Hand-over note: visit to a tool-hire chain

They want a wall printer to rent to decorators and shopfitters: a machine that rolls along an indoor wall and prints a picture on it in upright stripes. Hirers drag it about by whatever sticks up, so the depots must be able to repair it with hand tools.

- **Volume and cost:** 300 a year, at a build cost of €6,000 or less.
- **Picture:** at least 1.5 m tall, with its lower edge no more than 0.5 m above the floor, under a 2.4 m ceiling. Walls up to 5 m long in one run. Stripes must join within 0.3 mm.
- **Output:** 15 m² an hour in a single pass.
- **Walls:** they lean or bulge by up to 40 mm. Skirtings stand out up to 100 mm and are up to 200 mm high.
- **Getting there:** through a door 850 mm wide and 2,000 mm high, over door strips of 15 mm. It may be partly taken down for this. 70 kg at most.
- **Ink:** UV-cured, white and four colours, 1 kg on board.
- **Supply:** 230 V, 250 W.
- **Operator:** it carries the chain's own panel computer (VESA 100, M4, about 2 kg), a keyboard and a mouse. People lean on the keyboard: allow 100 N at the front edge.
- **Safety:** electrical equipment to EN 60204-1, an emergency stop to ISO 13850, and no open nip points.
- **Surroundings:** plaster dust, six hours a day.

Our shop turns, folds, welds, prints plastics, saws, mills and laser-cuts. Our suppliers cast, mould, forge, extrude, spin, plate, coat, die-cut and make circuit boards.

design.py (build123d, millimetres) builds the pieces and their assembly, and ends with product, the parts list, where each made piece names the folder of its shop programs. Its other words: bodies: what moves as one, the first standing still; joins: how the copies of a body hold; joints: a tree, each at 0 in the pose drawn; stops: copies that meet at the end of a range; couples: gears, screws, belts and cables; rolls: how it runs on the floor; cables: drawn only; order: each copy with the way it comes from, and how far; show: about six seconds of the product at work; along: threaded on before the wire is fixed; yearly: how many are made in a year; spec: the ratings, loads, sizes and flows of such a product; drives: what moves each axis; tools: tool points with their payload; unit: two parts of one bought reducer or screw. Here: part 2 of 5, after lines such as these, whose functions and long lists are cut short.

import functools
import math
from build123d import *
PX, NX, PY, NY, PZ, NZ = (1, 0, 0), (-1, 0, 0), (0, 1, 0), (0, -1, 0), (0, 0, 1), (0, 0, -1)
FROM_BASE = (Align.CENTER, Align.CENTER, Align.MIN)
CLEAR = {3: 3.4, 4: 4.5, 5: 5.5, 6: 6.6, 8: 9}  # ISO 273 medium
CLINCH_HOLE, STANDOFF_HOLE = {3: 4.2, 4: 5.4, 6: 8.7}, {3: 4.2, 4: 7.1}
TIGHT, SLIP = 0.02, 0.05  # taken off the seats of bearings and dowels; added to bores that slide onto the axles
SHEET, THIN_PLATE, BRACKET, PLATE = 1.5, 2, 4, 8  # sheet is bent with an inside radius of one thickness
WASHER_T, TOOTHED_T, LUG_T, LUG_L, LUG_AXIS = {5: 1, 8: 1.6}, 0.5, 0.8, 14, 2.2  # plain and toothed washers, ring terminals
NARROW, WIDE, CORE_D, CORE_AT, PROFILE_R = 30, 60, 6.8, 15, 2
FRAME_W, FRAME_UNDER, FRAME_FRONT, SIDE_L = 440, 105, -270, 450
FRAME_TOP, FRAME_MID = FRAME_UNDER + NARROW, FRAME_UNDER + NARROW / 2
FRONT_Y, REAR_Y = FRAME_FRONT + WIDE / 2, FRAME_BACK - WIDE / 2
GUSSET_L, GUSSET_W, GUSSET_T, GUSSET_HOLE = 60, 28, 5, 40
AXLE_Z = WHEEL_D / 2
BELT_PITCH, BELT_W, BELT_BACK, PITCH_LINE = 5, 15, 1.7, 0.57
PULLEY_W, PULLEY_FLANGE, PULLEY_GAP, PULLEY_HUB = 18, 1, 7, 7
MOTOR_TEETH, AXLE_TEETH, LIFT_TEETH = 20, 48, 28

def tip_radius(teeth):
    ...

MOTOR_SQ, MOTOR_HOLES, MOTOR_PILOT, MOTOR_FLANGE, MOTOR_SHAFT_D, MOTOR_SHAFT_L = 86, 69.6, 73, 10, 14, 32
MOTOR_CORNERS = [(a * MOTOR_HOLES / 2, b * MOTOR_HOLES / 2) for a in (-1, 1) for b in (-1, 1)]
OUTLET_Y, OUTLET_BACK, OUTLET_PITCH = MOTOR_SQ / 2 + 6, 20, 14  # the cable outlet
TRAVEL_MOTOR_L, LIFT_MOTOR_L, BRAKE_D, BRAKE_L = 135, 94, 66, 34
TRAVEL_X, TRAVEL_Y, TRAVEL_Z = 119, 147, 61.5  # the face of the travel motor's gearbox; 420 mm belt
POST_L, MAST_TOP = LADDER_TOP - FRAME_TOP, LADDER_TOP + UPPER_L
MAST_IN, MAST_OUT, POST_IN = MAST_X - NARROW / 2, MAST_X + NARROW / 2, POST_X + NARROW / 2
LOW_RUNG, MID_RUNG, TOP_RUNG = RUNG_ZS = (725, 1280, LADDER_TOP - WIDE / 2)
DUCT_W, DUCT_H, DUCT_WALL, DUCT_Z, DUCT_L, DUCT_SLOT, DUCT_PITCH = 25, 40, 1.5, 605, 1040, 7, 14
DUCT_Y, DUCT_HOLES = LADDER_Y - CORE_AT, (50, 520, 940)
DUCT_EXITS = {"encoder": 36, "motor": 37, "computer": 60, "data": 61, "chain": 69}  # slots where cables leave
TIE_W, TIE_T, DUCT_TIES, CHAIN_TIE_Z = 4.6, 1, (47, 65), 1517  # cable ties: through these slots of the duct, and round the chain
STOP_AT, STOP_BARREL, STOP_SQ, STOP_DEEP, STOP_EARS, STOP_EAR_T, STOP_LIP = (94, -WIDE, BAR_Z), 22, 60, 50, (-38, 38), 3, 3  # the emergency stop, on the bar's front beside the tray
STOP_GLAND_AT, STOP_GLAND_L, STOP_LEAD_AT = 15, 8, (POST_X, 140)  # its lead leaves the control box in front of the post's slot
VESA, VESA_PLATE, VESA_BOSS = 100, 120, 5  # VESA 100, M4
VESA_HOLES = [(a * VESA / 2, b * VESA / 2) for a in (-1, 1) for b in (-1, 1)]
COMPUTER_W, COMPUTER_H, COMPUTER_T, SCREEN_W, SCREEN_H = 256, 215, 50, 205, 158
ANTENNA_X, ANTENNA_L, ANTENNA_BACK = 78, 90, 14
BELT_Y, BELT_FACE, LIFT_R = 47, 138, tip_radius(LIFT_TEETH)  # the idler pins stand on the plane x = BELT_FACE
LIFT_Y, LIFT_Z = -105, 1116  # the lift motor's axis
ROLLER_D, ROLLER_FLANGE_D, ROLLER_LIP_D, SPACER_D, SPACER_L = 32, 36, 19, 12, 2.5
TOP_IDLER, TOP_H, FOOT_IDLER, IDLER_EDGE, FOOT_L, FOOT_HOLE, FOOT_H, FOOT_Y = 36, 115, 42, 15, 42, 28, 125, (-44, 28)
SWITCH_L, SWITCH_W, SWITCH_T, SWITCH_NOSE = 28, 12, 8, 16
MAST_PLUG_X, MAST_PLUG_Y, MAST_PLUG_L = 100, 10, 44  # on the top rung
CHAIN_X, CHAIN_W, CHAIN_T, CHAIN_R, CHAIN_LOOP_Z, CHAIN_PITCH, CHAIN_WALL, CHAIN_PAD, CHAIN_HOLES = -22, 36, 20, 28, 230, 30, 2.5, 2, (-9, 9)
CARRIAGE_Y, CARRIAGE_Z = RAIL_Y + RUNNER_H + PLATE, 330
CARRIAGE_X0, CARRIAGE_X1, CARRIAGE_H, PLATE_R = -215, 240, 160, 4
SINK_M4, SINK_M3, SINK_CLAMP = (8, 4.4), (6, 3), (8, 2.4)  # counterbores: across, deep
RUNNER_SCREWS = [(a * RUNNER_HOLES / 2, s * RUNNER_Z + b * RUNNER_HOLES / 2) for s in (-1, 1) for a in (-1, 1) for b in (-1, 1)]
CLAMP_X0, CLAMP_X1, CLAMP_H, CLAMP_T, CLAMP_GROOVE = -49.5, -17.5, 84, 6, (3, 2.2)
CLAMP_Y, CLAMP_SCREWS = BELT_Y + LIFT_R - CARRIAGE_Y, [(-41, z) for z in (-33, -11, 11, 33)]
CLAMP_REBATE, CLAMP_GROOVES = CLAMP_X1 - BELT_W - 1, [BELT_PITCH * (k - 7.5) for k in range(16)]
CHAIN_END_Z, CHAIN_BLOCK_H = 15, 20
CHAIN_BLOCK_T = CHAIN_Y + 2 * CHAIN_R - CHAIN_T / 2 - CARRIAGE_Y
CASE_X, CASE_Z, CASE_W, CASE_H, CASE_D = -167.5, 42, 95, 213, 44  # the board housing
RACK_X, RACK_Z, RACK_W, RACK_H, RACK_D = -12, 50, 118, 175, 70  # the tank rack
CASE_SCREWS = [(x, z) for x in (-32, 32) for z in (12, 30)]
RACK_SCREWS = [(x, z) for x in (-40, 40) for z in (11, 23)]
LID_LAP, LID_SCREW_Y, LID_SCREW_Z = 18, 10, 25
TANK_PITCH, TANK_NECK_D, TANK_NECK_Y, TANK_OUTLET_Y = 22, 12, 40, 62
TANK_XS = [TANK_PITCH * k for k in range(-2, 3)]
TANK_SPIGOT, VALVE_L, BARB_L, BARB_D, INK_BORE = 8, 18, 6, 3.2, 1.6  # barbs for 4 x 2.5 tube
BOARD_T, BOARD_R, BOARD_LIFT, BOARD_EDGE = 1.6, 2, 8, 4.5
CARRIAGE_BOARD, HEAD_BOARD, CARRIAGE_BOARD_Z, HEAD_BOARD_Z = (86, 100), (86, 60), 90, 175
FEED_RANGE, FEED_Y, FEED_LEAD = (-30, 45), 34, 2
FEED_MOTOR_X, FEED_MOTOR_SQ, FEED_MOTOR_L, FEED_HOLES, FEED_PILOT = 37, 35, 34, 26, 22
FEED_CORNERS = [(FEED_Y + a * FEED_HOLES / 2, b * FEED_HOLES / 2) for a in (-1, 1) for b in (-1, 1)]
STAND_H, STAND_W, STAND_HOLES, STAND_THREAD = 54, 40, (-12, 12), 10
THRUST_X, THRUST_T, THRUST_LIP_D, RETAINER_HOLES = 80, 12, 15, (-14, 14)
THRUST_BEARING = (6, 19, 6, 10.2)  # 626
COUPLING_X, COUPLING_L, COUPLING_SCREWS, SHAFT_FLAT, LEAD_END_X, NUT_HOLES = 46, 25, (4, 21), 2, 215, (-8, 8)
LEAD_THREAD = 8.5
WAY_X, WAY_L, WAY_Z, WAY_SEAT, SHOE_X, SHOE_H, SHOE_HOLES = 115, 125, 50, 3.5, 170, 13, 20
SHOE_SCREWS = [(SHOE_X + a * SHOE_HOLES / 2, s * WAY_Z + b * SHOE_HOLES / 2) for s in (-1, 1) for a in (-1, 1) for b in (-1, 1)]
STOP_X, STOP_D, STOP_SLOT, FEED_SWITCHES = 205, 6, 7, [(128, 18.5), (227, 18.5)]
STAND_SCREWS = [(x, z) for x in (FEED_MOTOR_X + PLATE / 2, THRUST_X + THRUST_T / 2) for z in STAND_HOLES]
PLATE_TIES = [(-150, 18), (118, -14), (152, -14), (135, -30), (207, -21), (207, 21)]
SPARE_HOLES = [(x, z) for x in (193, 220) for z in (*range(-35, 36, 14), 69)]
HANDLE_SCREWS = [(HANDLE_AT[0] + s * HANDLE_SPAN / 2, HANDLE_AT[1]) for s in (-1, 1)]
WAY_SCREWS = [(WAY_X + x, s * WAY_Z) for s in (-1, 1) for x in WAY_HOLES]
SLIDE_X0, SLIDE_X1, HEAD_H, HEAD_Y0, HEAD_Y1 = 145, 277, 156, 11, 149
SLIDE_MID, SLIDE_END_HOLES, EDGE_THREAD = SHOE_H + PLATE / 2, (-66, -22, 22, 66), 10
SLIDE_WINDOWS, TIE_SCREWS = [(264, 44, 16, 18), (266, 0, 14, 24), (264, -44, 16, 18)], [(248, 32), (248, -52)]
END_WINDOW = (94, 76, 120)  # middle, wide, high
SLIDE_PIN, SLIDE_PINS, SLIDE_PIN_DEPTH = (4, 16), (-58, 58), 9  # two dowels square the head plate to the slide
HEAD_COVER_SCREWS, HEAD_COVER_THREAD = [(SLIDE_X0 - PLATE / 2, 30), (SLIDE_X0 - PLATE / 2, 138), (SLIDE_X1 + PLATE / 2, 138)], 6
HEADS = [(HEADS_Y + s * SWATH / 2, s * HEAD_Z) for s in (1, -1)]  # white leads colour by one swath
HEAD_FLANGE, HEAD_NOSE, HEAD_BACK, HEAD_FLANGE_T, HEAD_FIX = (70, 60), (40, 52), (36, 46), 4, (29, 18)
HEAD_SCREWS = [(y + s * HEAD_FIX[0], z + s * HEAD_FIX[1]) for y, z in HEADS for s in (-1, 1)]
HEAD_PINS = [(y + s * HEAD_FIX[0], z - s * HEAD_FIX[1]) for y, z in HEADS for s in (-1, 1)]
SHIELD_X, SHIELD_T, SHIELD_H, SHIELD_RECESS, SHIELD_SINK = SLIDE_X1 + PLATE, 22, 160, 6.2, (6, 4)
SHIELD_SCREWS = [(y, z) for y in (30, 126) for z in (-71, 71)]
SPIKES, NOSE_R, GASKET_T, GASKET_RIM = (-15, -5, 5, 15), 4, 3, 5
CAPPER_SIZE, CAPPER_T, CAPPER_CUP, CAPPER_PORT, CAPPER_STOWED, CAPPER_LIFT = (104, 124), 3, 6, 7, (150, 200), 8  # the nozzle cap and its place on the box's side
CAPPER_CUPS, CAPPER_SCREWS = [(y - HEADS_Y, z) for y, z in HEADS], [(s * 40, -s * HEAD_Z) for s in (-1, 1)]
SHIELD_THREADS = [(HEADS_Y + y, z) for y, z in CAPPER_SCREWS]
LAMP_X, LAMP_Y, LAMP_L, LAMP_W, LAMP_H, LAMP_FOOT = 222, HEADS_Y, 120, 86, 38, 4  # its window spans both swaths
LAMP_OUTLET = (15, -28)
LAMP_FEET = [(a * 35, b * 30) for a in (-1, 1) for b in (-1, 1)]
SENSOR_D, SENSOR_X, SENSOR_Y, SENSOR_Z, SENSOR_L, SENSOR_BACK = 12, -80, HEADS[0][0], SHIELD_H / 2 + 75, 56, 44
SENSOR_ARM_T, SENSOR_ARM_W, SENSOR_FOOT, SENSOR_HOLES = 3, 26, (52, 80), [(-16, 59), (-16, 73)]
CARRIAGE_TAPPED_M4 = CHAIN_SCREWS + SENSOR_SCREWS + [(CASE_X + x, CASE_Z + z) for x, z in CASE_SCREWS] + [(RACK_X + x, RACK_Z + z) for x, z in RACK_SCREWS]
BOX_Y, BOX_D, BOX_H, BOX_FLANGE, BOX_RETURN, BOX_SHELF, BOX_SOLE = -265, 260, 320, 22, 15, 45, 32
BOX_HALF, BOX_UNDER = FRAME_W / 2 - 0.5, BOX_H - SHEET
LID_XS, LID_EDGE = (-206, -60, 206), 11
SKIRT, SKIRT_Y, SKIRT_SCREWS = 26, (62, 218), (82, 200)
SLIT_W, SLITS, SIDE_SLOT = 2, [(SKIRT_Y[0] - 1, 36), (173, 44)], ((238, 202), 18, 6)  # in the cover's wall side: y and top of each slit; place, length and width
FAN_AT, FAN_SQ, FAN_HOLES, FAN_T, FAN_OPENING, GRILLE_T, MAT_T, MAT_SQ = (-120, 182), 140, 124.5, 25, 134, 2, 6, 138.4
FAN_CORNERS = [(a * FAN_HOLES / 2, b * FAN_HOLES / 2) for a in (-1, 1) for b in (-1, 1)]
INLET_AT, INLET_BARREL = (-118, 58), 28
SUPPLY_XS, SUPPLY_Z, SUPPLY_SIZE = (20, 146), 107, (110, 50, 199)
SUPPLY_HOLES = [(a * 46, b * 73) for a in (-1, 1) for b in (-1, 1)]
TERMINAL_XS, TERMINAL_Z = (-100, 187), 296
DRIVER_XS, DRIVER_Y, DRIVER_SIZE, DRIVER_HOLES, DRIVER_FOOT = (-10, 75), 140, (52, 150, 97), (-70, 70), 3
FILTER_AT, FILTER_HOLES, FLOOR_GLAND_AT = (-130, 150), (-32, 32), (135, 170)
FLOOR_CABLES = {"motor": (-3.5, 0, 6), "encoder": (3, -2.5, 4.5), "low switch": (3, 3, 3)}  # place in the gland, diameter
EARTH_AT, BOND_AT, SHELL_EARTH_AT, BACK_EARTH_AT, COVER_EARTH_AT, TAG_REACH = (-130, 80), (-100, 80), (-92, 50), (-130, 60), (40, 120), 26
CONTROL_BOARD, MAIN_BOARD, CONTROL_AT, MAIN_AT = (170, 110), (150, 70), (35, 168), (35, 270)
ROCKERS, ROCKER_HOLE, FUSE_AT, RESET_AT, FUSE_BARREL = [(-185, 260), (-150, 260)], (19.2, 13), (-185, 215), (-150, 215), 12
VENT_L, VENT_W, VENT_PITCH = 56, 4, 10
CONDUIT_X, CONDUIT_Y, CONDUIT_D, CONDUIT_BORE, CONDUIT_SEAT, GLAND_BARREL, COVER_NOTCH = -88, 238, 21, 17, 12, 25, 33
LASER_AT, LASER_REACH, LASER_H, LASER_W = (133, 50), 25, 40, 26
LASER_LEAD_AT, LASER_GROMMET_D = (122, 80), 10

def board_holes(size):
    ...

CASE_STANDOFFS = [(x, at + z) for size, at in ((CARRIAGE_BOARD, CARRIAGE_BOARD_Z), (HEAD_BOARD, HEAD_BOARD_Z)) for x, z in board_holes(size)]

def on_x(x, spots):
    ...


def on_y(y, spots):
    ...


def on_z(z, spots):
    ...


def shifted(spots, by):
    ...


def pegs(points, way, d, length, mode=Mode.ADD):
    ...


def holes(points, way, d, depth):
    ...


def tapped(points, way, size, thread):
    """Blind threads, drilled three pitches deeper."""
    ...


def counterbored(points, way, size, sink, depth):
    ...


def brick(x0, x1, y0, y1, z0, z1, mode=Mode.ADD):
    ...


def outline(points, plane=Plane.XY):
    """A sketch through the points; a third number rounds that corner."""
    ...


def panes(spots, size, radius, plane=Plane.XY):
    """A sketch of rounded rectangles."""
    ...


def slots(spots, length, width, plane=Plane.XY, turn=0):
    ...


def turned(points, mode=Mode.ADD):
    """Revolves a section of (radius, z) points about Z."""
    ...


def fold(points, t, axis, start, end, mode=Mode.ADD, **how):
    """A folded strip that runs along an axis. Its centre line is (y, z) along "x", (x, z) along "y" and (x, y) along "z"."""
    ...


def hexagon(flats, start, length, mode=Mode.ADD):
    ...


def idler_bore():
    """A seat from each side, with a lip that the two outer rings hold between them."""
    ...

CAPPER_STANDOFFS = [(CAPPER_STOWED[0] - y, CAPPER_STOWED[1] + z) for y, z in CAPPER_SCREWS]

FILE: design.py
def make_box_cover():
    t, half, (slot_at, *slot_size) = SHEET, FRAME_W / 2, SIDE_SLOT
    with BuildPart() as part:
        fold([(-half - t / 2, -SKIRT), (-half - t / 2, BOX_H - t / 2), (half + t / 2, BOX_H - t / 2), (half + t / 2, -SKIRT)], t, "y", 0, BOX_D)
        for y0, y1 in ((0, SKIRT_Y[0]), (SKIRT_Y[1], BOX_D)):
            brick(-half - t, half + t, y0, y1, -SKIRT, 0, Mode.SUBTRACT)
        holes([(-half - t, y, -NARROW / 2) for y in SKIRT_SCREWS], PX, CLEAR[6], FRAME_W + 2 * t)
        for y, top in SLITS:
            extrude(slots([(y, -SKIRT)], 2 * (top + SKIRT), SLIT_W, Plane.YZ.offset(half), 90), amount=t, mode=Mode.SUBTRACT)
        extrude(slots([slot_at], *slot_size, Plane.YZ.offset(half), 90), amount=t, mode=Mode.SUBTRACT)
        holes(on_x(-half, CAPPER_STANDOFFS), NX, STANDOFF_HOLE[4], t)
        holes([(x, y, BOX_H) for x in LID_XS for y in (LID_EDGE, BOX_D - LID_EDGE)], NZ, CLEAR[4], t)
        holes(on_z(BOX_H, [LASER_AT]), NZ, CLINCH_HOLE[6], t)
        holes(on_z(BOX_H, [LASER_LEAD_AT]), NZ, LASER_GROMMET_D, t)
        holes(on_z(BOX_H, [COVER_EARTH_AT]), NZ, 4, t)
        extrude(slots([(CONDUIT_X, CONDUIT_Y + COVER_NOTCH / 2)], 2 * COVER_NOTCH, COVER_NOTCH, Plane.XY.offset(BOX_H), 90), amount=-t, mode=Mode.SUBTRACT)
    return part.part


def make_laser_bracket():
    t = BRACKET
    with BuildPart() as part:
        fold([(-LASER_W / 2, t / 2), (LASER_REACH - t / 2, t / 2), (LASER_REACH - t / 2, LASER_H + LASER_W / 2)], t, "y", -LASER_W / 2, LASER_W / 2)
        holes([(0, 0, 0)], PZ, CLEAR[6], t)
        holes([(LASER_REACH, 0, LASER_H)], NX, SENSOR_D + 0.5, t)
    return part.part


def bare_board(size):
    with BuildPart() as part:
        extrude(panes([(0, 0)], size, BOARD_R), amount=BOARD_T)
        holes(on_z(0, board_holes(size)), PZ, 3.2, BOARD_T)
    return part.part


def make_control_board():
    return bare_board(CONTROL_BOARD)


def make_carriage_board():
    return bare_board(CARRIAGE_BOARD)


# Carriage

def make_carriage_plate():
    with BuildPart() as part:
        extrude(panes([((CARRIAGE_X0 + CARRIAGE_X1) / 2, 0)], (CARRIAGE_X1 - CARRIAGE_X0, CARRIAGE_H), PLATE_R, Plane.XZ), amount=PLATE)
        counterbored(on_y(0, RUNNER_SCREWS), NY, 4, SINK_M4, PLATE)
        counterbored(on_y(0, CLAMP_SCREWS), NY, 4, SINK_CLAMP, PLATE)
        for spots, d in ((STAND_SCREWS + PLATE_TIES, CLEAR[4]), (HANDLE_SCREWS + SPARE_HOLES, CLEAR[3]), (CARRIAGE_TAPPED_M4, 4), (WAY_SCREWS + FEED_SWITCHES, 3), ([(STOP_X, 0)], STOP_D - TIGHT)):
            holes(on_y(0, spots), NY, d, PLATE)
    return part.part


def make_belt_block():
    """Backs both ends of the lift belt"""
    with BuildPart() as part:
        brick(CLAMP_X0, CLAMP_X1, CLAMP_Y, -PLATE, -CLAMP_H / 2, CLAMP_H / 2)
        brick(CLAMP_REBATE, CLAMP_X1, CLAMP_Y, CLAMP_Y + BELT_BACK, -CLAMP_H / 2, CLAMP_H / 2, Mode.SUBTRACT)
        holes(on_y(CLAMP_Y, CLAMP_SCREWS), PY, CLEAR[4], -CLAMP_Y)
    return part.part


def make_belt_clamp():
    """Its grooves take eight teeth of each belt end, and the lift switches read it"""
    width, depth = CLAMP_GROOVE
    with BuildPart() as part:
        brick(CLAMP_X0, CLAMP_X1, CLAMP_Y - CLAMP_T, CLAMP_Y, -CLAMP_H / 2, CLAMP_H / 2)
        extrude(slots([(CLAMP_X1, z) for z in CLAMP_GROOVES], 2 * (CLAMP_X1 - CLAMP_REBATE) + width, width, Plane.XZ.offset(-CLAMP_Y)), amount=depth, mode=Mode.SUBTRACT)
        holes(on_y(CLAMP_Y, CLAMP_SCREWS), NY, 4, CLAMP_T)
    return part.part


def make_sensor_bracket():
    """Holds the upper wall sensor; turned over, the same piece holds the lower one"""
    t, wide, (low, high) = SENSOR_ARM_T, SENSOR_ARM_W, SENSOR_FOOT
    end, under, top = SENSOR_Y + wide / 2, SENSOR_Z - wide / 2, SENSOR_Z + wide / 2
    with BuildPart() as part:
        fold([(SENSOR_HOLES[0][0] - 8, t / 2), (0, t / 2), (0, 3 * t)], t, "z", low, high)
        extrude(outline([(3 * t, low), (wide + 3 * t, low, t), (wide + 3 * t, under, 4 * t), (end, under, t), (end, top, t), (3 * t, top, t)], Plane.YZ), amount=t / 2, both=True)
        holes(on_y(0, SENSOR_HOLES), PY, CLEAR[4], t)
        holes([(-t / 2, SENSOR_Y, SENSOR_Z)], PX, SENSOR_D + 0.5, t)
    return part.part


def make_chain_block():
    with BuildPart() as part:
        Box(CHAIN_W, CHAIN_BLOCK_T, CHAIN_BLOCK_H)
        holes([(x, CHAIN_BLOCK_T / 2, 0) for x in CHAIN_HOLES], NY, CLEAR[4], CHAIN_BLOCK_T)
    return part.part


def lid_screws(width, height, depth):
    return [(width / 2, depth - LID_SCREW_Y, z) for z in (LID_SCREW_Z, height - LID_SCREW_Z)]


def open_case(width, height, depth, screws):
    """A folded tray that opens toward +y, with clinch nuts in its sides."""
    t, half = SHEET, width / 2
    corner = 2 * t + 0.5
    fold([(t / 2 - half, depth), (t / 2 - half, t / 2), (half - t / 2, t / 2), (half - t / 2, depth)], t, "z", corner, height - corner)
    fold([(depth, t / 2), (t / 2, t / 2), (t / 2, height - t / 2), (depth, height - t / 2)], t, "x", corner - half, half - corner)
    holes(on_y(0, screws), PY, CLEAR[4], t)
    holes(lid_screws(width, height, depth), NX, CLINCH_HOLE[3], width)


def case_lid(width, height, depth):
    t, half = SHEET, width / 2 + SHEET / 2
    back = depth + 1.5 * t
    fold([(-half, depth - LID_LAP), (-half, back), (half, back), (half, depth - LID_LAP)], t, "z", 0, height)
    holes(lid_screws(width + 2 * t, height, depth), NX, CLEAR[3], width + 2 * t)


def make_board_housing():
    with BuildPart() as part:
        open_case(CASE_W, CASE_H, CASE_D, CASE_SCREWS)
        holes(on_y(0, CASE_STANDOFFS), PY, STANDOFF_HOLE[3], SHEET)
        extrude(panes([(0, CASE_D)], (CASE_W - 17, 2 * CASE_D - 24), 4), amount=SHEET, mode=Mode.SUBTRACT)  # cable way
    return part.part


def make_board_lid():
    with BuildPart() as part:
        case_lid(CASE_W, CASE_H, CASE_D)
        extrude(slots([(0, z + VENT_PITCH * k) for z in (40, 150) for k in range(4)], VENT_L, VENT_W, Plane.XZ.offset(-CASE_D)), amount=-2 * SHEET, mode=Mode.SUBTRACT)
    return part.part


def make_tank_rack():
    with BuildPart() as part:
        open_case(RACK_W, RACK_H, RACK_D, RACK_SCREWS)
        for y, width, z in ((TANK_NECK_Y, TANK_NECK_D + 0.5, RACK_H - SHEET), (TANK_OUTLET_Y, 6.5, 0)):
            extrude(slots([(x, RACK_D) for x in TANK_XS], 2 * (RACK_D - y) + width, width, Plane.XY.offset(z), 90), amount=SHEET, mode=Mode.SUBTRACT)
    return part.part


def make_tank_lid():
    with BuildPart() as part:
        case_lid(RACK_W, RACK_H, RACK_D)
        extrude(slots([(x, RACK_H / 2) for x in TANK_XS], RACK_H - 60, 6, Plane.XZ.offset(-RACK_D), 90), amount=-2 * SHEET, mode=Mode.SUBTRACT)  # ink level windows
    return part.part


def stand(thickness):
    """A plate that stands on the carriage plate, across the feed screw."""
    extrude(outline([(0, -STAND_W / 2), (STAND_H, -STAND_W / 2, PLATE_R), (STAND_H, STAND_W / 2, PLATE_R), (0, STAND_W / 2)], Plane.YZ), amount=thickness)
    tapped([(thickness / 2, 0, z) for z in STAND_HOLES], PY, 4, STAND_THREAD)


def make_feed_motor_stand():
    with BuildPart() as part:
        stand(PLATE)
        holes([(0, FEED_Y, 0)], PX, FEED_PILOT + 0.1, PLATE)
        holes(on_x(0, FEED_CORNERS), PX, CLEAR[3], PLATE)
    return part.part


def make_thrust_stand():
    with BuildPart() as part:
        stand(THRUST_T)
        holes([(0, FEED_Y, 0)], PX, THRUST_BEARING[1], THRUST_BEARING[2])
        holes([(0, FEED_Y, 0)], PX, THRUST_LIP_D, THRUST_T)
        chamfer(part.faces().sort_by(Axis.X)[0].inner_wires()[0].edges(), 0.5)
        holes([(0, FEED_Y, z) for z in RETAINER_HOLES], PX, 3, THRUST_T)
    return part.part


def make_bearing_retainer():
    with BuildPart() as part:
        extrude(slots([(0, 0)], STAND_W, 24), amount=THIN_PLATE)
        holes([(0, 0, 0)], PZ, THRUST_LIP_D, THIN_PLATE)
        holes([(x, 0, 0) for x in RETAINER_HOLES], PZ, CLEAR[3], THIN_PLATE)
    return part.part


# Head box

STOP_SLOT_X, STOP_SLOT_L = STOP_X - sum(FEED_RANGE) / 2, FEED_RANGE[1] - FEED_RANGE[0] + STOP_D


def make_slide_plate():
    back = Plane.XZ.offset(-SHOE_H - PLATE)
    with BuildPart() as part:
        brick(SLIDE_X0, SLIDE_X1, SHOE_H, SHOE_H + PLATE, -HEAD_H / 2, HEAD_H / 2)
        counterbored(on_y(SHOE_H + PLATE, SHOE_SCREWS), NY, 3, SINK_M3, PLATE)
        holes(on_y(SHOE_H, TIE_SCREWS), PY, CLEAR[4], PLATE)
        extrude(slots([(STOP_SLOT_X, 0)], STOP_SLOT_L, STOP_SLOT, back), amount=PLATE, mode=Mode.SUBTRACT)
        for x, z, *size in SLIDE_WINDOWS:
            extrude(panes([(x, z)], size, 3.5, back), amount=PLATE, mode=Mode.SUBTRACT)
        for x, way in ((SLIDE_X0, PX), (SLIDE_X1, NX)):
            tapped([(x, SLIDE_MID, z) for z in SLIDE_END_HOLES], way, 4, EDGE_THREAD)
        holes([(SLIDE_X1, SLIDE_MID, z) for z in SLIDE_PINS], NX, SLIDE_PIN[0] - TIGHT, SLIDE_PIN_DEPTH + 2)
    return part.part


def head_wall(cover_holes):
    """An end of the head box, with threads in its edges for the cover."""
    extrude(panes([((HEAD_Y0 + HEAD_Y1) / 2, 0)], (HEAD_Y1 - HEAD_Y0, HEAD_H), PLATE_R, Plane.YZ), amount=PLATE)
    for side, way in ((1, NZ), (-1, PZ)):
        tapped([(PLATE / 2, y, side * HEAD_H / 2) for _, y in cover_holes], way, 3, HEAD_COVER_THREAD)


def make_end_plate():
    with BuildPart() as part:
        head_wall(HEAD_COVER_SCREWS[:2])
        holes([(0, SLIDE_MID, z) for z in SLIDE_END_HOLES], PX, CLEAR[4], PLATE)
        holes([(0, FEED_Y, 0)], PX, 10.2, PLATE)
        holes([(0, FEED_Y, z) for z in NUT_HOLES], PX, 3, PLATE)
        extrude(panes([(END_WINDOW[0], 0)], END_WINDOW[1:], 8, Plane.YZ), amount=PLATE, mode=Mode.SUBTRACT)
    return part.part


HEAD_WINDOW = (HEAD_BACK[0] + 2, HEAD_BACK[1] + 2)


def make_head_plate():
    with BuildPart() as part:
        head_wall(HEAD_COVER_SCREWS[2:])
        counterbored([(PLATE, SLIDE_MID, z) for z in SLIDE_END_HOLES], NX, 4, SINK_M4, PLATE)
        extrude(panes(HEADS, HEAD_WINDOW, 4.5, Plane.YZ), amount=PLATE, mode=Mode.SUBTRACT)
        for spots, d in ((HEAD_SCREWS + SHIELD_SCREWS, 3), (HEAD_PINS, 3 - TIGHT), ([(SLIDE_MID, z) for z in SLIDE_PINS], SLIDE_PIN[0] + TIGHT)):
            holes(on_x(0, spots), PX, d, PLATE)
    return part.part


NOSE_WINDOW, FLANGE_ROOM = (HEAD_NOSE[0] + 2, HEAD_NOSE[1] + 2), (HEAD_FLANGE[0] + 2, HEAD_FLANGE[1] + 2)


def make_head_shield():
    with BuildPart() as part:
        extrude(panes([((HEAD_Y0 + HEAD_Y1) / 2, 0)], (HEAD_Y1 - HEAD_Y0, SHIELD_H), PLATE_R, Plane.YZ), amount=SHIELD_T)
        extrude(panes(HEADS, NOSE_WINDOW, 4.5, Plane.YZ), amount=SHIELD_T, mode=Mode.SUBTRACT)
        extrude(panes(HEADS, FLANGE_ROOM, 4.5, Plane.YZ), amount=SHIELD_RECESS, mode=Mode.SUBTRACT)
        holes(on_x(0, SHIELD_THREADS), PX, 4, SHIELD_T)  # for the nozzle cap
        counterbored(on_x(SHIELD_T, SHIELD_SCREWS), NX, 3, SHIELD_SINK, SHIELD_T)
    return part.part


def make_head_gasket():
    """Keeps ink out of the shield's pocket, whose floor presses it by a quarter"""
    with BuildPart() as part:
        extrude(panes([(0, 0)], [side + 2 * GASKET_RIM for side in HEAD_NOSE], NOSE_R + GASKET_RIM), amount=GASKET_T)
        extrude(panes([(0, 0)], HEAD_NOSE, NOSE_R), amount=GASKET_T, mode=Mode.SUBTRACT)
    return part.part


def make_nozzle_cap():
    """Screwed to the shield, it presses a rubber cup over each head's nozzles, for priming by syringe and for parking"""
    with BuildPart() as part:
        extrude(panes([(0, 0)], CAPPER_SIZE, 8), amount=CAPPER_T)
        holes(on_z(0, CAPPER_CUPS), PZ, CAPPER_PORT + 0.5, CAPPER_T)
        holes(on_z(0, CAPPER_SCREWS), PZ, CLEAR[4], CAPPER_T)
    return part.part


def make_head_cover():
    t = SHEET
    half, back = HEAD_H / 2 + t / 2, HEAD_Y1 + t / 2
    with BuildPart() as part:
        fold([(SHOE_H, half), (back, half), (back, -half), (SHOE_H, -half)], t, "x", SLIDE_X0 - PLATE, SHIELD_X - 0.5)
        holes(on_z(HEAD_H / 2 + t, HEAD_COVER_SCREWS), NZ, CLEAR[3], HEAD_H + 2 * t)
        holes(on_z(HEAD_H / 2, shifted(LAMP_FEET, (LAMP_X, LAMP_Y))), PZ, CLEAR[4], t)
        holes(on_z(HEAD_H / 2, shifted([LAMP_OUTLET], (LAMP_X, LAMP_Y))), PZ, 9, t)
        extrude(slots([(180 + VENT_PITCH * k, 0) for k in range(8)], 100, VENT_W, Plane.XZ.offset(-HEAD_Y1), 90), amount=-t, mode=Mode.SUBTRACT)
    return part.part


# Standard parts

SOCKET_KEY = {3: 2, 4: 2.5, 5: 3, 6: 4, 8: 5}
NUT_FLATS = {4: 7, 5: 8, 6: 10, 8: 13, 12: 18}
LOCK_NUT = {4: (3.2, 5), 5: (4.7, 6.2), 6: (5.2, 7), 8: (6.8, 9.2)}  # height of the hexagon, and over the collar


def shank(d, length):
    return [(0, -length), (0.4 * d, -length), (d / 2, 0.1 * d - length)]


def cap_screw(d, length):
    head, key = {3: (5.5, 2.5), 4: (7, 3), 5: (8.5, 4), 6: (10, 5), 8: (13, 6)}[d]
    with BuildPart() as part:
        turned([*shank(d, length), (d / 2, 0), (head / 2, 0), (head / 2, 0.9 * d), (0.45 * head, d), (0, d)])
        hexagon(key, 0.45 * d, d, Mode.SUBTRACT)
    return part.part


def button_screw(d, length):
    head, high = {3: 5.7, 4: 7.6, 6: 10.5, 8: 14}[d], 0.55 * d
    with BuildPart() as part:
        turned([*shank(d, length), (d / 2, 0), (head / 2, 0), (head / 2, 0.15 * high), (0.45 * head, 0.4 * high), (0.23 * head, high), (0, high)])
        hexagon(SOCKET_KEY[d], 0.4 * high, d, Mode.SUBTRACT)
    return part.part


def countersunk_screw(d, length):
    with BuildPart() as part:
        turned([*shank(d, length), (d / 2, -0.62 * d), (1.12 * d, 0), (0, 0)])
        hexagon(SOCKET_KEY[d], -0.44 * d, d, Mode.SUBTRACT)
    return part.part


def set_screw(d, length):
    with BuildPart() as part:
        turned([*shank(d, length), (d / 2, 0), (0, 0)])
        hexagon(d / 2, -d / 2, d, Mode.SUBTRACT)
    return part.part


def nut(d, high, flats=None):
    with BuildPart() as part:
        hexagon(flats or NUT_FLATS[d], 0, high)
        Hole(d / 2)
    return part.part


def lock_nut(d):
    steel, high = LOCK_NUT[d]
    with BuildPart() as part:
        hexagon(NUT_FLATS[d], 0, steel)
        Cylinder(0.45 * NUT_FLATS[d], high, align=FROM_BASE)
        Hole(d / 2)
    return part.part


def ring_terminal():
    """Its barrel points along X."""
    with BuildPart() as part:
        Cylinder(4, LUG_T, align=FROM_BASE)
        brick(0, LUG_L / 2 + 1, -2, 2, 0, LUG_T)
        holes([(0, 0, 0)], PZ, 4.3, LUG_T)
        pegs([(LUG_L, 0, LUG_AXIS)], NX, 4, LUG_L / 2)
        holes([(LUG_L, 0, LUG_AXIS)], NX, 2.5, LUG_L / 2)
    return part.part


def washer(bore, d, t):
    with BuildPart() as part:
        Cylinder(d / 2, t, align=FROM_BASE)
        Hole(bore / 2)
    return part.part


def clinch_nut(d):
    body, high = {3: (6.3, 1.5), 4: (7.9, 2), 6: (11, 4)}[d]
    with BuildPart() as part:
        turned([(d / 2, -0.9), (CLINCH_HOLE[d] / 2, -0.9), (CLINCH_HOLE[d] / 2, 0), (body / 2, 0), (body / 2, high), (d / 2, high)])
    return part.part


def dowel(d, length):
    with BuildPart() as part:
        Cylinder(d / 2, length, align=FROM_BASE)
        chamfer(part.edges().filter_by(GeomType.CIRCLE), d / 10)
    return part.part


def slot_nut(d):
    """Nut for slot 8, whose sprung ball keeps it where it is put: z = 0 is the profile's face, and the slot runs along X."""
    half, ball = [(3.9, -1.2), (3.9, -2.2), (7.8, -2.2), (7.8, -4.5), (5, -7.3)], 1.6
    with BuildPart() as part:
        extrude(outline(half + [(-y, z) for y, z in half[::-1]], Plane.YZ), amount=8, both=True)
        Hole(d / 2)
        with Locations((6, 0, -7.3)):
            Sphere(ball)
    return part.part


def hex_spacer(length):
    with BuildPart() as part:
        hexagon(7, 0, length)
        pegs([(0, 0, 0)], NZ, 4, 6)
        holes([(0, 0, length)], NZ, 4, 10)
    return part.part


def thumb_screw(d, length):
    neck, high = 5 * d / 3, 2.5 * d
    with BuildPart() as part:
        turned([*shank(d, length), (d / 2, 0), (d, 0), (d, neck), (2 * d, neck), (2 * d, high - 1), (2 * d - 1, high), (0, high)])
        with PolarLocations(2 * d + 0.4, 16):
            Cylinder(d / 5, high, align=FROM_BASE, mode=Mode.SUBTRACT)
    return part.part


def parallel_key(key):
    width, height, length, _ = key
    with BuildPart() as part:
        extrude(slots([(0, 0)], length, width, Plane.YZ, 90), amount=height)
    return part.part


def inner_ring(bearing):
    bore, _, width, ring = bearing
    return washer(bore, ring, width)


def outer_ring(bearing):
    _, outside, width, ring = bearing
    return washer(ring + 0.1, outside, width)


def make_gusset():
    """Die-cast corner bracket: its legs lie along X and Z."""
    t, end = GUSSET_T, GUSSET_L
    with BuildPart() as part:
        extrude(outline([(0, 0), (end, 0), (end, t), (t, end), (0, end)], Plane.XZ), amount=GUSSET_W / 2, both=True)
        brick(t, end, 3 - GUSSET_W / 2, GUSSET_W / 2 - 3, t, end, Mode.SUBTRACT)
        holes([(GUSSET_HOLE, 0, 0)], PZ, CLEAR[6], t)
        holes([(0, 0, GUSSET_HOLE)], PX, CLEAR[6], t)
    return part.part


# Motors, pulleys and belts: a motor's face is z = 0, and its shaft points to +z

def stepper(length, seams, brake):
    half = MOTOR_SQ / 2
    with BuildPart() as part:
        with BuildSketch():
            Rectangle(MOTOR_SQ, MOTOR_SQ)
            Rectangle(MOTOR_SQ + 30, MOTOR_SQ + 30, rotation=45, mode=Mode.INTERSECT)
        extrude(amount=-length)
        chamfer(part.faces().sort_by(Axis.Z)[0].edges(), 2)
        for x, y in MOTOR_CORNERS:
            brick(0.82 * x, 1.3 * x, 0.82 * y, 1.3 * y, -length, -MOTOR_FLANGE, Mode.SUBTRACT)
        with BuildSketch(*[Plane.XY.offset(-seam) for seam in seams]):
            Rectangle(MOTOR_SQ, MOTOR_SQ)
            Rectangle(MOTOR_SQ - 1, MOTOR_SQ - 1, mode=Mode.SUBTRACT)
        extrude(amount=-1, mode=Mode.SUBTRACT)
        holes(on_z(0, MOTOR_CORNERS), NZ, CLEAR[5], MOTOR_FLANGE)
        pegs([(0, 0, 0)], PZ, MOTOR_PILOT, 1.6)
        brick(-OUTLET_PITCH, OUTLET_PITCH, -OUTLET_Y, -half, OUTLET_BACK - length - 8, OUTLET_BACK - length + 8)
        if brake:
            turned([(0, -length), (BRAKE_D / 2, -length), (BRAKE_D / 2, 3 - length - BRAKE_L), (BRAKE_D / 2 - 3, -length - BRAKE_L), (0, -length - BRAKE_L)])
        else:
            holes([(0, 0, -length)], PZ, half + 15, 0.6)
        holes([(0, 0, 2)], NZ, MOTOR_SHAFT_D + 0.1, 20)
        holes([(0, 0, -12)], NZ, 50.2, 60.2)
    return part.part


def make_motor_rotor():
    with BuildPart() as part:
        turned([(0, -72.1), (25, -72.1), (25, -12.1), (MOTOR_SHAFT_D / 2, -12.1), (MOTOR_SHAFT_D / 2, MOTOR_SHAFT_L - 0.5), (MOTOR_SHAFT_D / 2 - 0.5, MOTOR_SHAFT_L), (0, MOTOR_SHAFT_L)])
        brick(4, 9, -2.5, 2.5, 8, 30)  # its 5 mm key
    return part.part


def toothed_wheel(teeth):
    tip = tip_radius(teeth)
    with BuildSketch(Plane.XY.offset(PULLEY_FLANGE)) as teeth_sketch:
        Circle(tip)
        with PolarLocations(tip - 0.6, teeth):
            Circle(1.55, mode=Mode.SUBTRACT)
    extrude(teeth_sketch.sketch, amount=PULLEY_W - 2 * PULLEY_FLANGE)
    pegs([(0, 0, 0), (0, 0, PULLEY_W - PULLEY_FLANGE)], PZ, 2 * round(tip + 2.7), PULLEY_FLANGE)


def keyed_pulley(teeth, bore, hub, key, keyway_to):
    with BuildPart() as part:
        toothed_wheel(teeth)
        pegs([(0, 0, PULLEY_W)], PZ, hub, PULLEY_HUB)
        Hole(bore / 2)
        brick(0, keyway_to, -key / 2, key / 2, 0, PULLEY_W + PULLEY_HUB, Mode.SUBTRACT)
        holes([(0, 0, PULLEY_W + PULLEY_HUB / 2)], NX, 4, hub)
    return part.part


def make_idler_pulley():
    with BuildPart() as part:
        toothed_wheel(LIFT_TEETH)
        turned([(0, 0), (0, PULLEY_W), *idler_bore()], Mode.SUBTRACT)
    return part.part


def make_travel_belt():
    """About the motor's axis, in the plane YZ."""
    far = Vector(REAR_Y - TRAVEL_Y, AXLE_Z - TRAVEL_Z)
    small, large = tip_radius(MOTOR_TEETH), tip_radius(AXLE_TEETH)
    along, lean = far.normalized(), math.degrees(math.asin((large - small) / far.length))
    upper, lower = along.rotate(Axis.Z, 90 + lean), along.rotate(Axis.Z, -90 - lean)
    with BuildPart() as part:
        for back, mode in ((BELT_BACK, Mode.ADD), (0, Mode.SUBTRACT)):
            a, b = small + back, large + back
            with BuildSketch(Plane.YZ):
                with BuildLine():
                    ThreePointArc(upper * a, along * -a, lower * a)
                    Line(lower * a, far + lower * b)
                    ThreePointArc(far + lower * b, far + along * b, far + upper * b)
                    Line(far + upper * b, upper * a)
                make_face()
            extrude(amount=BELT_W / 2, both=True, mode=mode)
    return part.part


def make_lift_belt():
    """About the lift motor's axis: up the mast and back, with a loop out to the motor. Its ends butt in the carriage's clamp."""
    r, mid = LIFT_R + BELT_BACK / 2, BELT_Y - LIFT_Y
    top, foot = MAST_TOP - TOP_IDLER - LIFT_Z + r, FRAME_TOP + FOOT_IDLER - LIFT_Z - r
    way = [(mid + r, foot), (mid + r, top), (mid - r, top), (mid - r, r), (-r, r), (-r, -r), (mid - r, -r), (mid - r, foot)]
    with BuildPart() as part:
        fold(way, BELT_BACK, "x", -BELT_W / 2, BELT_W / 2, radii=[LIFT_R] * 3 + [ROLLER_D / 2, LIFT_R, LIFT_R, ROLLER_D / 2, LIFT_R], closed=True)
    return part.part


def rail_section(width, height, play=0):
    groove = 0.68 * height
    half = [(width / 2 + play, 0), (width / 2 + play, groove - 1.5), (width / 2 + play - 1.5, groove), (width / 2 + play, groove + 1.5), (width / 2 + play, height + play)]
    return outline(half + [(-x, y) for x, y in half[::-1]])


def guide_rail(width, height, length, at, size, seat):
    with BuildPart() as part:
        extrude(rail_section(width, height), amount=length)
        counterbored([(0, height, z) for z in at], NY, size, (1.5 * size + 1.5, height - seat), height)
    return part.part


def guide_block(rail, size, under, pattern, screw, thread):
    width, high, length = size
    with BuildPart() as part:
        brick(-width / 2, width / 2, under, high, 5 - length / 2, length / 2 - 5)
        brick(0.5 - width / 2, width / 2 - 0.5, under, high - 0.5, -length / 2, length / 2)  # end caps with their wipers
        extrude(rail_section(*rail, 0.03), amount=length, both=True, mode=Mode.SUBTRACT)
        holes([(a * pattern / 2, high, b * pattern / 2) for a in (-1, 1) for b in (-1, 1)], NY, screw, thread)
    return part.part


def make_limit_switch():
    """Flat inductive switch: it senses toward +x."""
    with BuildPart() as part:
        extrude(panes([(SWITCH_NOSE - SWITCH_L / 2, 0)], (SWITCH_L, SWITCH_W), 1), amount=SWITCH_T)
        holes([(0, 0, 0)], PZ, CLEAR[3], SWITCH_T)
    return part.part


def make_mast_plug():
    """Parts the top switch's lead where the upper mast comes off; its lug lies on z = 0"""
    with BuildPart() as part:
        brick(-7, 7, -MAST_PLUG_Y, 6, 0, 3)
        pegs([(-MAST_PLUG_L / 2, -MAST_PLUG_Y, 5)], PX, 10, MAST_PLUG_L)
        holes([(0, 0, 0)], PZ, CLEAR[4], 3)
    return part.part


def make_feed_motor():
    with BuildPart() as part:
        with BuildSketch():
            Rectangle(FEED_MOTOR_SQ, FEED_MOTOR_SQ)
            Rectangle(FEED_MOTOR_SQ + 10, FEED_MOTOR_SQ + 10, rotation=45, mode=Mode.INTERSECT)
        extrude(amount=-FEED_MOTOR_L)
        pegs([(0, 0, 0)], PZ, FEED_PILOT, 2)
        holes(on_z(0, shifted(FEED_CORNERS, (-FEED_Y, 0))), NZ, 3, 5)
        holes([(0, 0, 2)], NZ, 5.1, 10)
        holes([(0, 0, -7)], NZ, 18.2, 20.2)
    return part.part


def make_feed_rotor():
    with BuildPart() as part:
        turned([(0, -27.1), (9, -27.1), (9, -7.1), (2.5, -7.1), (2.5, 21.5), (2, 22), (0, 22)])
        brick(-3, 3, -3, -SHAFT_FLAT, 8, 22, Mode.SUBTRACT)
    return part.part


def make_coupling():
    with BuildPart() as part:
        Cylinder(9.5, COUPLING_L, align=FROM_BASE)
        Hole(2.5)
        holes([(0, 0, z) for z in COUPLING_SCREWS], NY, 4, 10)
        for z in (8, 10.5, 13, 15.5):
            turned([(6, z), (10, z), (10, z + 0.8), (6, z + 0.8)], Mode.SUBTRACT)
    return part.part


def make_lead_screw():
    """Tr8x2, sold with its end machined: z = 0 is the outer face of its bearing."""
    width, end = THRUST_BEARING[2], LEAD_END_X - THRUST_X
    with BuildPart() as part:
        turned([(0, -19), (2, -19), (2.5, -18.5), (2.5, -LEAD_THREAD), (3, -LEAD_THREAD), (3, width), (4, width), (4, end - 1), (3, end), (0, end)])
        brick(-3, 3, -3, -SHAFT_FLAT, -19, -LEAD_THREAD - 1, Mode.SUBTRACT)
    return part.part


def make_lead_nut():
    with BuildPart() as part:
        turned([(4.05, -4), (11, -4), (11, 0), (5, 0), (5, 22), (4.05, 22)])
        holes([(x, 0, 0) for x in NUT_HOLES], NZ, CLEAR[3], 4)
    return part.part


CHAIN_TOP, CHAIN_END = TOP_RUNG - CORE_AT - CHAIN_LOOP_Z, CARRIAGE_Z + CHAIN_END_Z - CHAIN_LOOP_Z  # its screws, above the loop's centre

def drag_chain(side):
    """The hanging run (-1) or the loop with the moving end (1), about the run at the height of the loop's centre."""
    # Link by link, the loop rolls up the run at half the carriage's speed
    far, half, inside = 2 * CHAIN_R, CHAIN_T / 2, CHAIN_W / 2 - 3
    way = [(0, CHAIN_TOP + 14), (0, -CHAIN_R), (far, -CHAIN_R), (far, CHAIN_END + 14)]
    joints = [Pos(0, 0, z) for z in range(CHAIN_PITCH // 2, int(CHAIN_TOP) - 20, CHAIN_PITCH)] + [Pos(0, far, z) for z in range(CHAIN_PITCH // 2, int(CHAIN_END) - 20, CHAIN_PITCH)]
    joints += [Pos(0, CHAIN_R, 0) * Rot(angle, 0, 0) * Pos(0, -CHAIN_R, 0) for angle in (30, 90, 150)]
    with BuildPart() as part:
        fold(way, CHAIN_T, "x", -CHAIN_W / 2, CHAIN_W / 2, radii=[CHAIN_R - half] * 2)
        fold(way, CHAIN_T - 2 * CHAIN_WALL, "x", -inside, inside, Mode.SUBTRACT, radii=[CHAIN_R - half + CHAIN_WALL] * 2)
        with Locations(*joints):
            Box(2 * inside, CHAIN_T + 4, 8, mode=Mode.SUBTRACT)
        with Locations(*[joint * Pos(side * CHAIN_W / 2, 0, 0) for joint in joints for side in (-1, 1)]):
            Box(3, CHAIN_T + 4, 12, mode=Mode.SUBTRACT)
        brick(-CHAIN_W / 2, CHAIN_W / 2, -half - CHAIN_PAD, -half, CHAIN_TOP - 14, CHAIN_TOP + 14)
        for y, z in ((0, CHAIN_TOP), (far, CHAIN_END)):
            brick(-inside, inside, y, y + half, z - 14, z + 14, Mode.SUBTRACT)
            holes([(x, y, z) for x in CHAIN_HOLES], NY, CLEAR[4], half + CHAIN_PAD)
        brick(-CHAIN_W, CHAIN_W, half + 1 + 0.1 * side, -2 * far * side, -far, CHAIN_TOP + far, Mode.SUBTRACT)
    return part.part


DUCT_SLOTS = [DUCT_PITCH * k for k in range(1, DUCT_L // DUCT_PITCH)]


def make_duct():
    """Slotted wiring duct: its base lies on x = 0."""
    half, top = DUCT_W / 2, DUCT_H - DUCT_WALL
    side = [(0, half), (top - 6, half), (top - 6, half - 2), (top - 2, half - 2), (top - 2, half - 1.3), (top, half - 2), (top, half - 3.5), (top - 7.5, half - 3.5), (top - 7.5, half - DUCT_WALL), (DUCT_WALL, half - DUCT_WALL)]
    with BuildPart() as part:
        extrude(outline(side + [(x, -y) for x, y in side[::-1]]), amount=DUCT_L)
        with Locations(*[(19, 0, z) for z in DUCT_SLOTS]):
            Box(20, DUCT_W, DUCT_SLOT, mode=Mode.SUBTRACT)
        # The finger under each exit is broken out
        with Locations(*[(19, half if name == "chain" else -half, DUCT_PITCH * (slot - 0.5)) for name, slot in DUCT_EXITS.items()]):
            Box(20, DUCT_W, DUCT_PITCH, mode=Mode.SUBTRACT)
        holes([(0, 0, z) for z in DUCT_HOLES], PX, CLEAR[4], DUCT_WALL)
    return part.part


def make_duct_lid():
    half, top = DUCT_W / 2, DUCT_H - DUCT_WALL
    side = [(DUCT_H, half), (top - 5.5, half), (top - 5.5, half - 1.2), (top - 2.1, half - 1.9), (top - 2.1, half - 1.2), (top, half - 1.2)]
    with BuildPart() as part:
        extrude(outline(side + [(x, -y) for x, y in side[::-1]]), amount=DUCT_L)
    return part.part


def cable_tie(x0, x1, y0, y1):
    """Drawn tight round this rectangle, with its head on the -y side."""
    with BuildPart() as part:
        brick(x0 - TIE_T, x1 + TIE_T, y0 - TIE_T, y1 + TIE_T, -TIE_W / 2, TIE_W / 2)
        fillet(part.edges().filter_by(Axis.Z), TIE_T)
        brick(x0, x0 + 7, y0 - 5, y0, -3, 3)
        brick(x0, x1, y0, y1, -TIE_W, TIE_W, Mode.SUBTRACT)
    return part.part


DUCT_X = POST_IN + DUCT_H / 2
CONDUIT_WAY = [(CONDUIT_X, BOX_Y + CONDUIT_Y, FRAME_TOP + BOX_UNDER - CONDUIT_SEAT), (CONDUIT_X, BOX_Y + CONDUIT_Y, 490), (DUCT_X, DUCT_Y, 585), (DUCT_X, DUCT_Y, DUCT_Z)]


def make_conduit():
    with BuildPart() as part:
        with BuildLine() as way:
            FilletPolyline(*[Vector(point) - Vector(CONDUIT_WAY[0]) for point in CONDUIT_WAY], radius=40)
        with BuildSketch():
            Circle(CONDUIT_D / 2)
            Circle(CONDUIT_BORE / 2, mode=Mode.SUBTRACT)
        sweep(path=way.line)
    return part.part


# Bought electrics: a panel part's flange lies on z = 0, its body behind

def make_conduit_gland():
    """Its flange lies flush in the cover's notch."""
    end = -CONDUIT_SEAT - 3
    with BuildPart() as part:
        turned([(CONDUIT_BORE / 2, end), (GLAND_BARREL / 2, end), (GLAND_BARREL / 2, 0), (15.5, 0), (15.5, SHEET), (CONDUIT_D / 2, SHEET), (CONDUIT_D / 2, -CONDUIT_SEAT), (CONDUIT_BORE / 2, -CONDUIT_SEAT)])
    return part.part


def make_floor_gland():
    """Its insert grips three cables; it hangs under z = 0."""
    with BuildPart() as part:
        hexagon(29, -5, 5)
        turned([(0, 10), (GLAND_BARREL / 2, 10), (GLAND_BARREL / 2, -9), (14, -9), (14, -19), (10, -24), (0, -24)])
        for x, y, d in FLOOR_CABLES.values():
            holes([(x, y, 10)], NZ, d, 34)
    return part.part


def grommet(hole):
    r = hole / 2
    with BuildPart() as part:
        turned([(r - 3, -2), (r, -2), (r + 0.8, 0), (r, 0), (r, SHEET), (r + 3, SHEET), (r + 3, SHEET + 2), (r - 3, SHEET + 2)])
    return part.part


def make_fan():
    with BuildPart() as part:
        extrude(panes([(0, 0)], (FAN_SQ, FAN_SQ), 7), amount=-FAN_T)
        holes([(0, 0, 0)], NZ, FAN_OPENING, FAN_T)
        holes(on_z(0, FAN_CORNERS), NZ, CLEAR[4], FAN_T)
        pegs([(0, 0, -1)], NZ, 44, FAN_T - 1)
        for turn in (45, 135):
            with Locations((0, 0, 1.5 - FAN_T)):
                Box(FAN_OPENING + 2, 5, 3, rotation=(0, 0, turn))
        with Locations(*[Rot(0, 0, 360 / 7 * k) * Pos(41, 0, -11) * Rot(28, 0, 0) for k in range(7)]):
            Box(46, 30, 1.5)
    return part.part


def grille(level, t):
    """Cuts the fan's round opening, but leaves its bars."""
    with BuildSketch(Plane.XY.offset(level)) as opening:
        Circle(FAN_OPENING / 2)
        with GridLocations(8, 8, 16, 1):
            Rectangle(1.6, FAN_SQ, mode=Mode.SUBTRACT)
        Rectangle(FAN_SQ, 4, mode=Mode.SUBTRACT)
    extrude(opening.sketch, amount=t, mode=Mode.SUBTRACT)


def make_fan_guard():
    with BuildPart() as part:
        # Its edge is stepped back behind, for the filter cover's bead
        extrude(panes([(0, 0)], (MAT_SQ, MAT_SQ), 6.2), amount=GRILLE_T / 2)
        extrude(panes([(0, 0)], (FAN_SQ, FAN_SQ), 7, Plane.XY.offset(GRILLE_T / 2)), amount=GRILLE_T / 2)
        grille(0, GRILLE_T)
        holes(on_z(0, FAN_CORNERS), PZ, CLEAR[4], GRILLE_T)
    return part.part


def make_filter_mat():
    """Lies on the fan guard; its corners are cut off to clear the screws."""
    with BuildPart() as part:
        with BuildSketch():
            Rectangle(MAT_SQ, MAT_SQ)
            Rectangle(FAN_SQ + 26, FAN_SQ + 26, rotation=45, mode=Mode.INTERSECT)
        extrude(amount=MAT_T)
    return part.part


def make_filter_cover():
    """Snaps over the fan guard's edge and holds the mat; z = 0 is the box's wall."""
    t, step, top = SHEET, GRILLE_T / 2, GRILLE_T + MAT_T
    with BuildPart() as part:
        extrude(panes([(0, 0)], (FAN_SQ + 2 * t, FAN_SQ + 2 * t), 7 + t, Plane.XY.offset(0.2)), amount=top + t - 0.2)
        # From the wall: the bead, the guard's edge and the mat
        for start, high, side in ((0, step, FAN_SQ - 1.2), (step, step, FAN_SQ), (GRILLE_T, MAT_T, MAT_SQ)):
            extrude(panes([(0, 0)], (side, side), 7 - (FAN_SQ - side) / 2, Plane.XY.offset(start)), amount=high, mode=Mode.SUBTRACT)
        grille(top, t)
    return part.part


def panel_body(barrel, behind, flange, high):
    return [(0, -behind), (barrel / 2 - 2, -behind), (barrel / 2 - 2, -14), (barrel / 2, -14), (barrel / 2, 0), (flange / 2, 0), (flange / 2, high)]


def make_stop_housing():
    """Its back lies on z = 0, with an ear for a screw at each side and a cable gland below."""
    with BuildPart() as part:
        extrude(panes([(0, 0)], (2 * STOP_EARS[1] + 12, 24), 4), amount=STOP_EAR_T)
        extrude(panes([(0, 0)], (STOP_SQ, STOP_SQ), 6), amount=STOP_DEEP)
        pegs([(0, -STOP_SQ / 2, STOP_GLAND_AT)], NY, 12, STOP_GLAND_L)
        holes([(0, 0, STOP_DEEP)], NZ, STOP_BARREL + 0.5, 33)
        holes([(0, 0, STOP_DEEP - STOP_LIP)], NZ, STOP_BARREL + 4, 33 - STOP_LIP)  # room for the button's bead
        holes([(x, 0, 0) for x in STOP_EARS], PZ, CLEAR[4], STOP_EAR_T)
    return part.part


def make_stop_button():
    """A bead on its barrel snaps behind the lip of its housing."""
    r, body = STOP_BARREL / 2, panel_body(STOP_BARREL, 32, 28, 3)
    with BuildPart() as part:
        turned([*body[:4], (r, -STOP_LIP - 2), (r + 1, -STOP_LIP), (r, -STOP_LIP), *body[4:], (9, 5), (9, 12), (18, 12), (18, 18), (14, 22), (0, 23)])
    return part.part


def make_mains_socket():
    with BuildPart() as part:
        turned([*panel_body(INLET_BARREL, 22, 46, 2), (21, 4), (INLET_BARREL / 2, 4), (INLET_BARREL / 2, 18), (0, 18)])
    return part.part


def make_mains_plug():
    with BuildPart() as part:
        turned([(INLET_BARREL / 2, 6), (17, 6), (17, 20), (14, 20), (14, 27), (15, 27), (15, 34), (12, 37), (12, 44), (13, 44), (13, 51), (8, 55), (0, 55), (0, 18), (INLET_BARREL / 2, 18)])
    return part.part


def make_fuse_holder():
    with BuildPart() as part:
        turned([*panel_body(FUSE_BARREL, 30, 16, 3), (6.5, 3), (6.5, 4.5), (0, 4.5)])
    return part.part


def make_reset_button():
    with BuildPart() as part:
        turned([*panel_body(FUSE_BARREL, 22, 16, 2), (4.5, 2), (4.5, 4), (0, 4.5)])
    return part.part


def make_earth_tag():
    """Lies under the mains socket's nut and bites into it; its tag points along X."""
    with BuildPart() as part:
        Cylinder(INLET_BARREL / 2 + 4, LUG_T, align=FROM_BASE)
        extrude(slots([(TAG_REACH / 2, 0)], TAG_REACH + 7, 7), amount=LUG_T)
        Hole(INLET_BARREL / 2 + 0.1)
    return part.part


def make_rocker_switch():
    with BuildPart() as part:
        brick(-10.5, 10.5, -7.5, 7.5, 0, 2)
        brick(-9.5, 9.5, -6.35, 6.35, -11, 0)
        brick(-3.9, 3.9, -2.4, 2.4, -17.1, -11)
        extrude(outline([(-8.3, 2), (8.3, 2), (8.3, 5), (-8.3, 3)], Plane.XZ), amount=5, both=True)
        extrude(outline([(-10.1, -SHEET), (10.1, -SHEET), (9.4, -7), (-9.4, -7)], Plane.XZ), amount=2, both=True)
    return part.part


def make_supply():
    """Its back lies on y = 0, with the terminals on a step at the top."""
    width, deep, high = SUPPLY_SIZE
    with BuildPart() as part:
        brick(-width / 2, width / 2, 0, deep, -high / 2, high / 2)
        brick(-width / 2, width / 2, 22, deep, high / 2 - 16, high / 2, Mode.SUBTRACT)
        with Locations(*[(x, deep, z) for x in range(-40, 41, 16) for z in (-45, 25)]):
            Box(6, 3, 56, mode=Mode.SUBTRACT)
        holes(on_y(0, SUPPLY_HOLES), PY, 4, 6)
    return part.part


def make_driver():
    width, long, high = DRIVER_SIZE
    with BuildPart() as part:
        brick(-width / 2, width / 2, -long / 2, long / 2, 0, DRIVER_FOOT)
        brick(-width / 2, width / 2, 11 - long / 2, long / 2 - 11, 0, high - 10)
        brick(4, 16, 16 - long / 2, long / 2 - 16, 0, high)
        with Locations(*[(-width / 2, y, high / 2 + DRIVER_FOOT) for y in range(-54, 55, 12)]):
            Box(30, 8, high, mode=Mode.SUBTRACT)
        holes([(0, y, 0) for y in DRIVER_HOLES], PZ, CLEAR[4], DRIVER_FOOT)
    return part.part


def footed_unit(size, spots):
    """A contactor or a chopper: a body with a terminal step at each end, on a foot with two holes."""
    width, long, high = size
    with BuildPart() as part:
        extrude(slots([(0, 0)], 2 * spots[1] + 14, 20, turn=90), amount=DRIVER_FOOT)
        brick(-width / 2, width / 2, -long / 2, long / 2, 0, high - 10)
        brick(-width / 2, width / 2, 12 - long / 2, long / 2 - 12, 0, high)
        holes([(0, y, 0) for y in spots], PZ, CLEAR[4], DRIVER_FOOT)
    return part.part


def make_mains_filter():
    with BuildPart() as part:
        extrude(slots([(0, 0)], 76, 20, turn=90), amount=1)
        extrude(panes([(0, 0)], (46, 50), 4), amount=30)
        holes([(0, y, 0) for y in FILTER_HOLES], PZ, CLEAR[4], 1)
    return part.part


def make_terminal_rail():
    """A carrier with its row of terminals, on y = 0."""
    left, right = TERMINAL_XS
    with BuildPart() as part:
        brick(left - 10, right + 10, 0, 5, -7.5, 7.5)
        brick(left - 10, right + 10, 1, 5, -5, 5, Mode.SUBTRACT)
        with Locations(*[(-20 + 8 * k, 17, 0) for k in range(12)]):
            Box(7.6, 26, 26)
        holes([(x, 0, 0) for x in TERMINAL_XS], PY, CLEAR[4], 1)
    return part.part


def bought_board(size):
    """A stuffed board: a row of sockets along its lower edge, and its main chip."""
    with BuildPart() as part:
        add(bare_board(size))
        brick(12 - size[0] / 2, size[0] / 2 - 12, 2 - size[1] / 2, 12 - size[1] / 2, BOARD_T, BOARD_T + 12)
        brick(-12, 12, -6, 18, BOARD_T, BOARD_T + 8)
    return part.part


def make_laser():
    with BuildPart() as part:
        turned([(0, -16), (SENSOR_D / 2, -16), (SENSOR_D / 2, 0), (8, 0), (8, 18), (6, 20), (3, 20), (3, 18), (0, 18)])
    return part.part


def make_computer():
    """The screen faces -y; its VESA bosses end on y = 0."""
    front = -VESA_BOSS - COMPUTER_T
    with BuildPart() as part:
        extrude(panes([(0, 0)], (COMPUTER_W, COMPUTER_H), 5, Plane.XZ.offset(-front)), amount=-10)
        chamfer(part.faces().sort_by(Axis.Y)[0].edges(), 1.5)
        extrude(panes([(0, 0)], (COMPUTER_W - 6, COMPUTER_H - 4), 4, Plane.XZ.offset(VESA_BOSS)), amount=COMPUTER_T - 10)
        brick(-SCREEN_W / 2, SCREEN_W / 2, front, front + 3, -SCREEN_H / 2, SCREEN_H / 2, Mode.SUBTRACT)
        pegs(on_y(0, VESA_HOLES), NY, 10, VESA_BOSS)
        holes(on_y(0, VESA_HOLES), NY, 4, 8)
        holes([(s * ANTENNA_X, -ANTENNA_BACK, COMPUTER_H / 2) for s in (-1, 1)], NZ, 6, 9)
        with Locations(*[(COMPUTER_W / 2 - 3, -18, z) for z in (60, 22)]):
            Box(10, 7, 15, mode=Mode.SUBTRACT)  # USB sockets
    return part.part


def make_screen():
    with BuildPart() as part:
        Box(SCREEN_W - 3, 2, SCREEN_H - 3)
    return part.part


def make_antenna():
    with BuildPart() as part:
        turned([(0, -6), (3, -6), (3, 0), (4, 0), (4, 12), (2.8, 16), (1.8, ANTENNA_L - 1), (0, ANTENNA_L)])
    return part.part


def make_keyboard():
    slope = Plane((0, 0, 16), x_dir=PX, z_dir=(0, -8, 110))
    with BuildPart() as part:
        extrude(outline([(-55, 0), (55, 0), (55, 20, 2), (-55, 12, 2)], Plane.YZ), amount=120, both=True)
        with BuildSketch(slope.offset(-1)):
            with Locations((0, 10)):
                with GridLocations(17.5, 19, 13, 4):
                    Rectangle(15, 16)
            with Locations(*[(s * x, -38) for x in (52.5, 70, 87.5, 105) for s in (-1, 1)]):
                Rectangle(15, 16)
            with Locations((0, -38)):
                Rectangle(85, 16)
        extrude(amount=6)
    return part.part


def make_mouse():
    with BuildPart() as part:
        for z, y, half_width, half_length in ((0, 0, 28, 50), (10, 0, 30, 52), (22, -3, 26, 44), (31, -7, 16, 28), (34, -8, 7, 13)):
            with BuildSketch(Plane.XY.offset(z)):
                with Locations((0, y)):
                    Ellipse(half_width, half_length)
        loft()
        pegs([(-3, 26, 21)], PX, 18, 6)
    return part.part


def make_tank():
    """In the rack's frame: its front is stepped back over the rack's screws."""
    half, top, back = TANK_PITCH / 2 - 0.3, RACK_H - SHEET - 0.3, RACK_D + SHEET - 0.2
    with BuildPart() as part:
        extrude(outline([(6, SHEET), (back, SHEET), (back, top, 3), (SHEET + 0.2, top, 3), (SHEET + 0.2, 34), (6, 30)], Plane.YZ), amount=half, both=True)
        brick(1.2 - half, half - 1.2, 7.5, back - 1.2, SHEET + 1.2, top - 1.2, Mode.SUBTRACT)
        pegs([(0, TANK_NECK_Y, top)], PZ, TANK_NECK_D, 12)
        holes([(0, TANK_NECK_Y, top - 2)], PZ, TANK_NECK_D - 3, 14)
        pegs([(0, TANK_OUTLET_Y, SHEET)], NZ, 6, TANK_SPIGOT)
        holes([(0, TANK_OUTLET_Y, SHEET + 2)], NZ, 2, TANK_SPIGOT + 2)
    return part.part
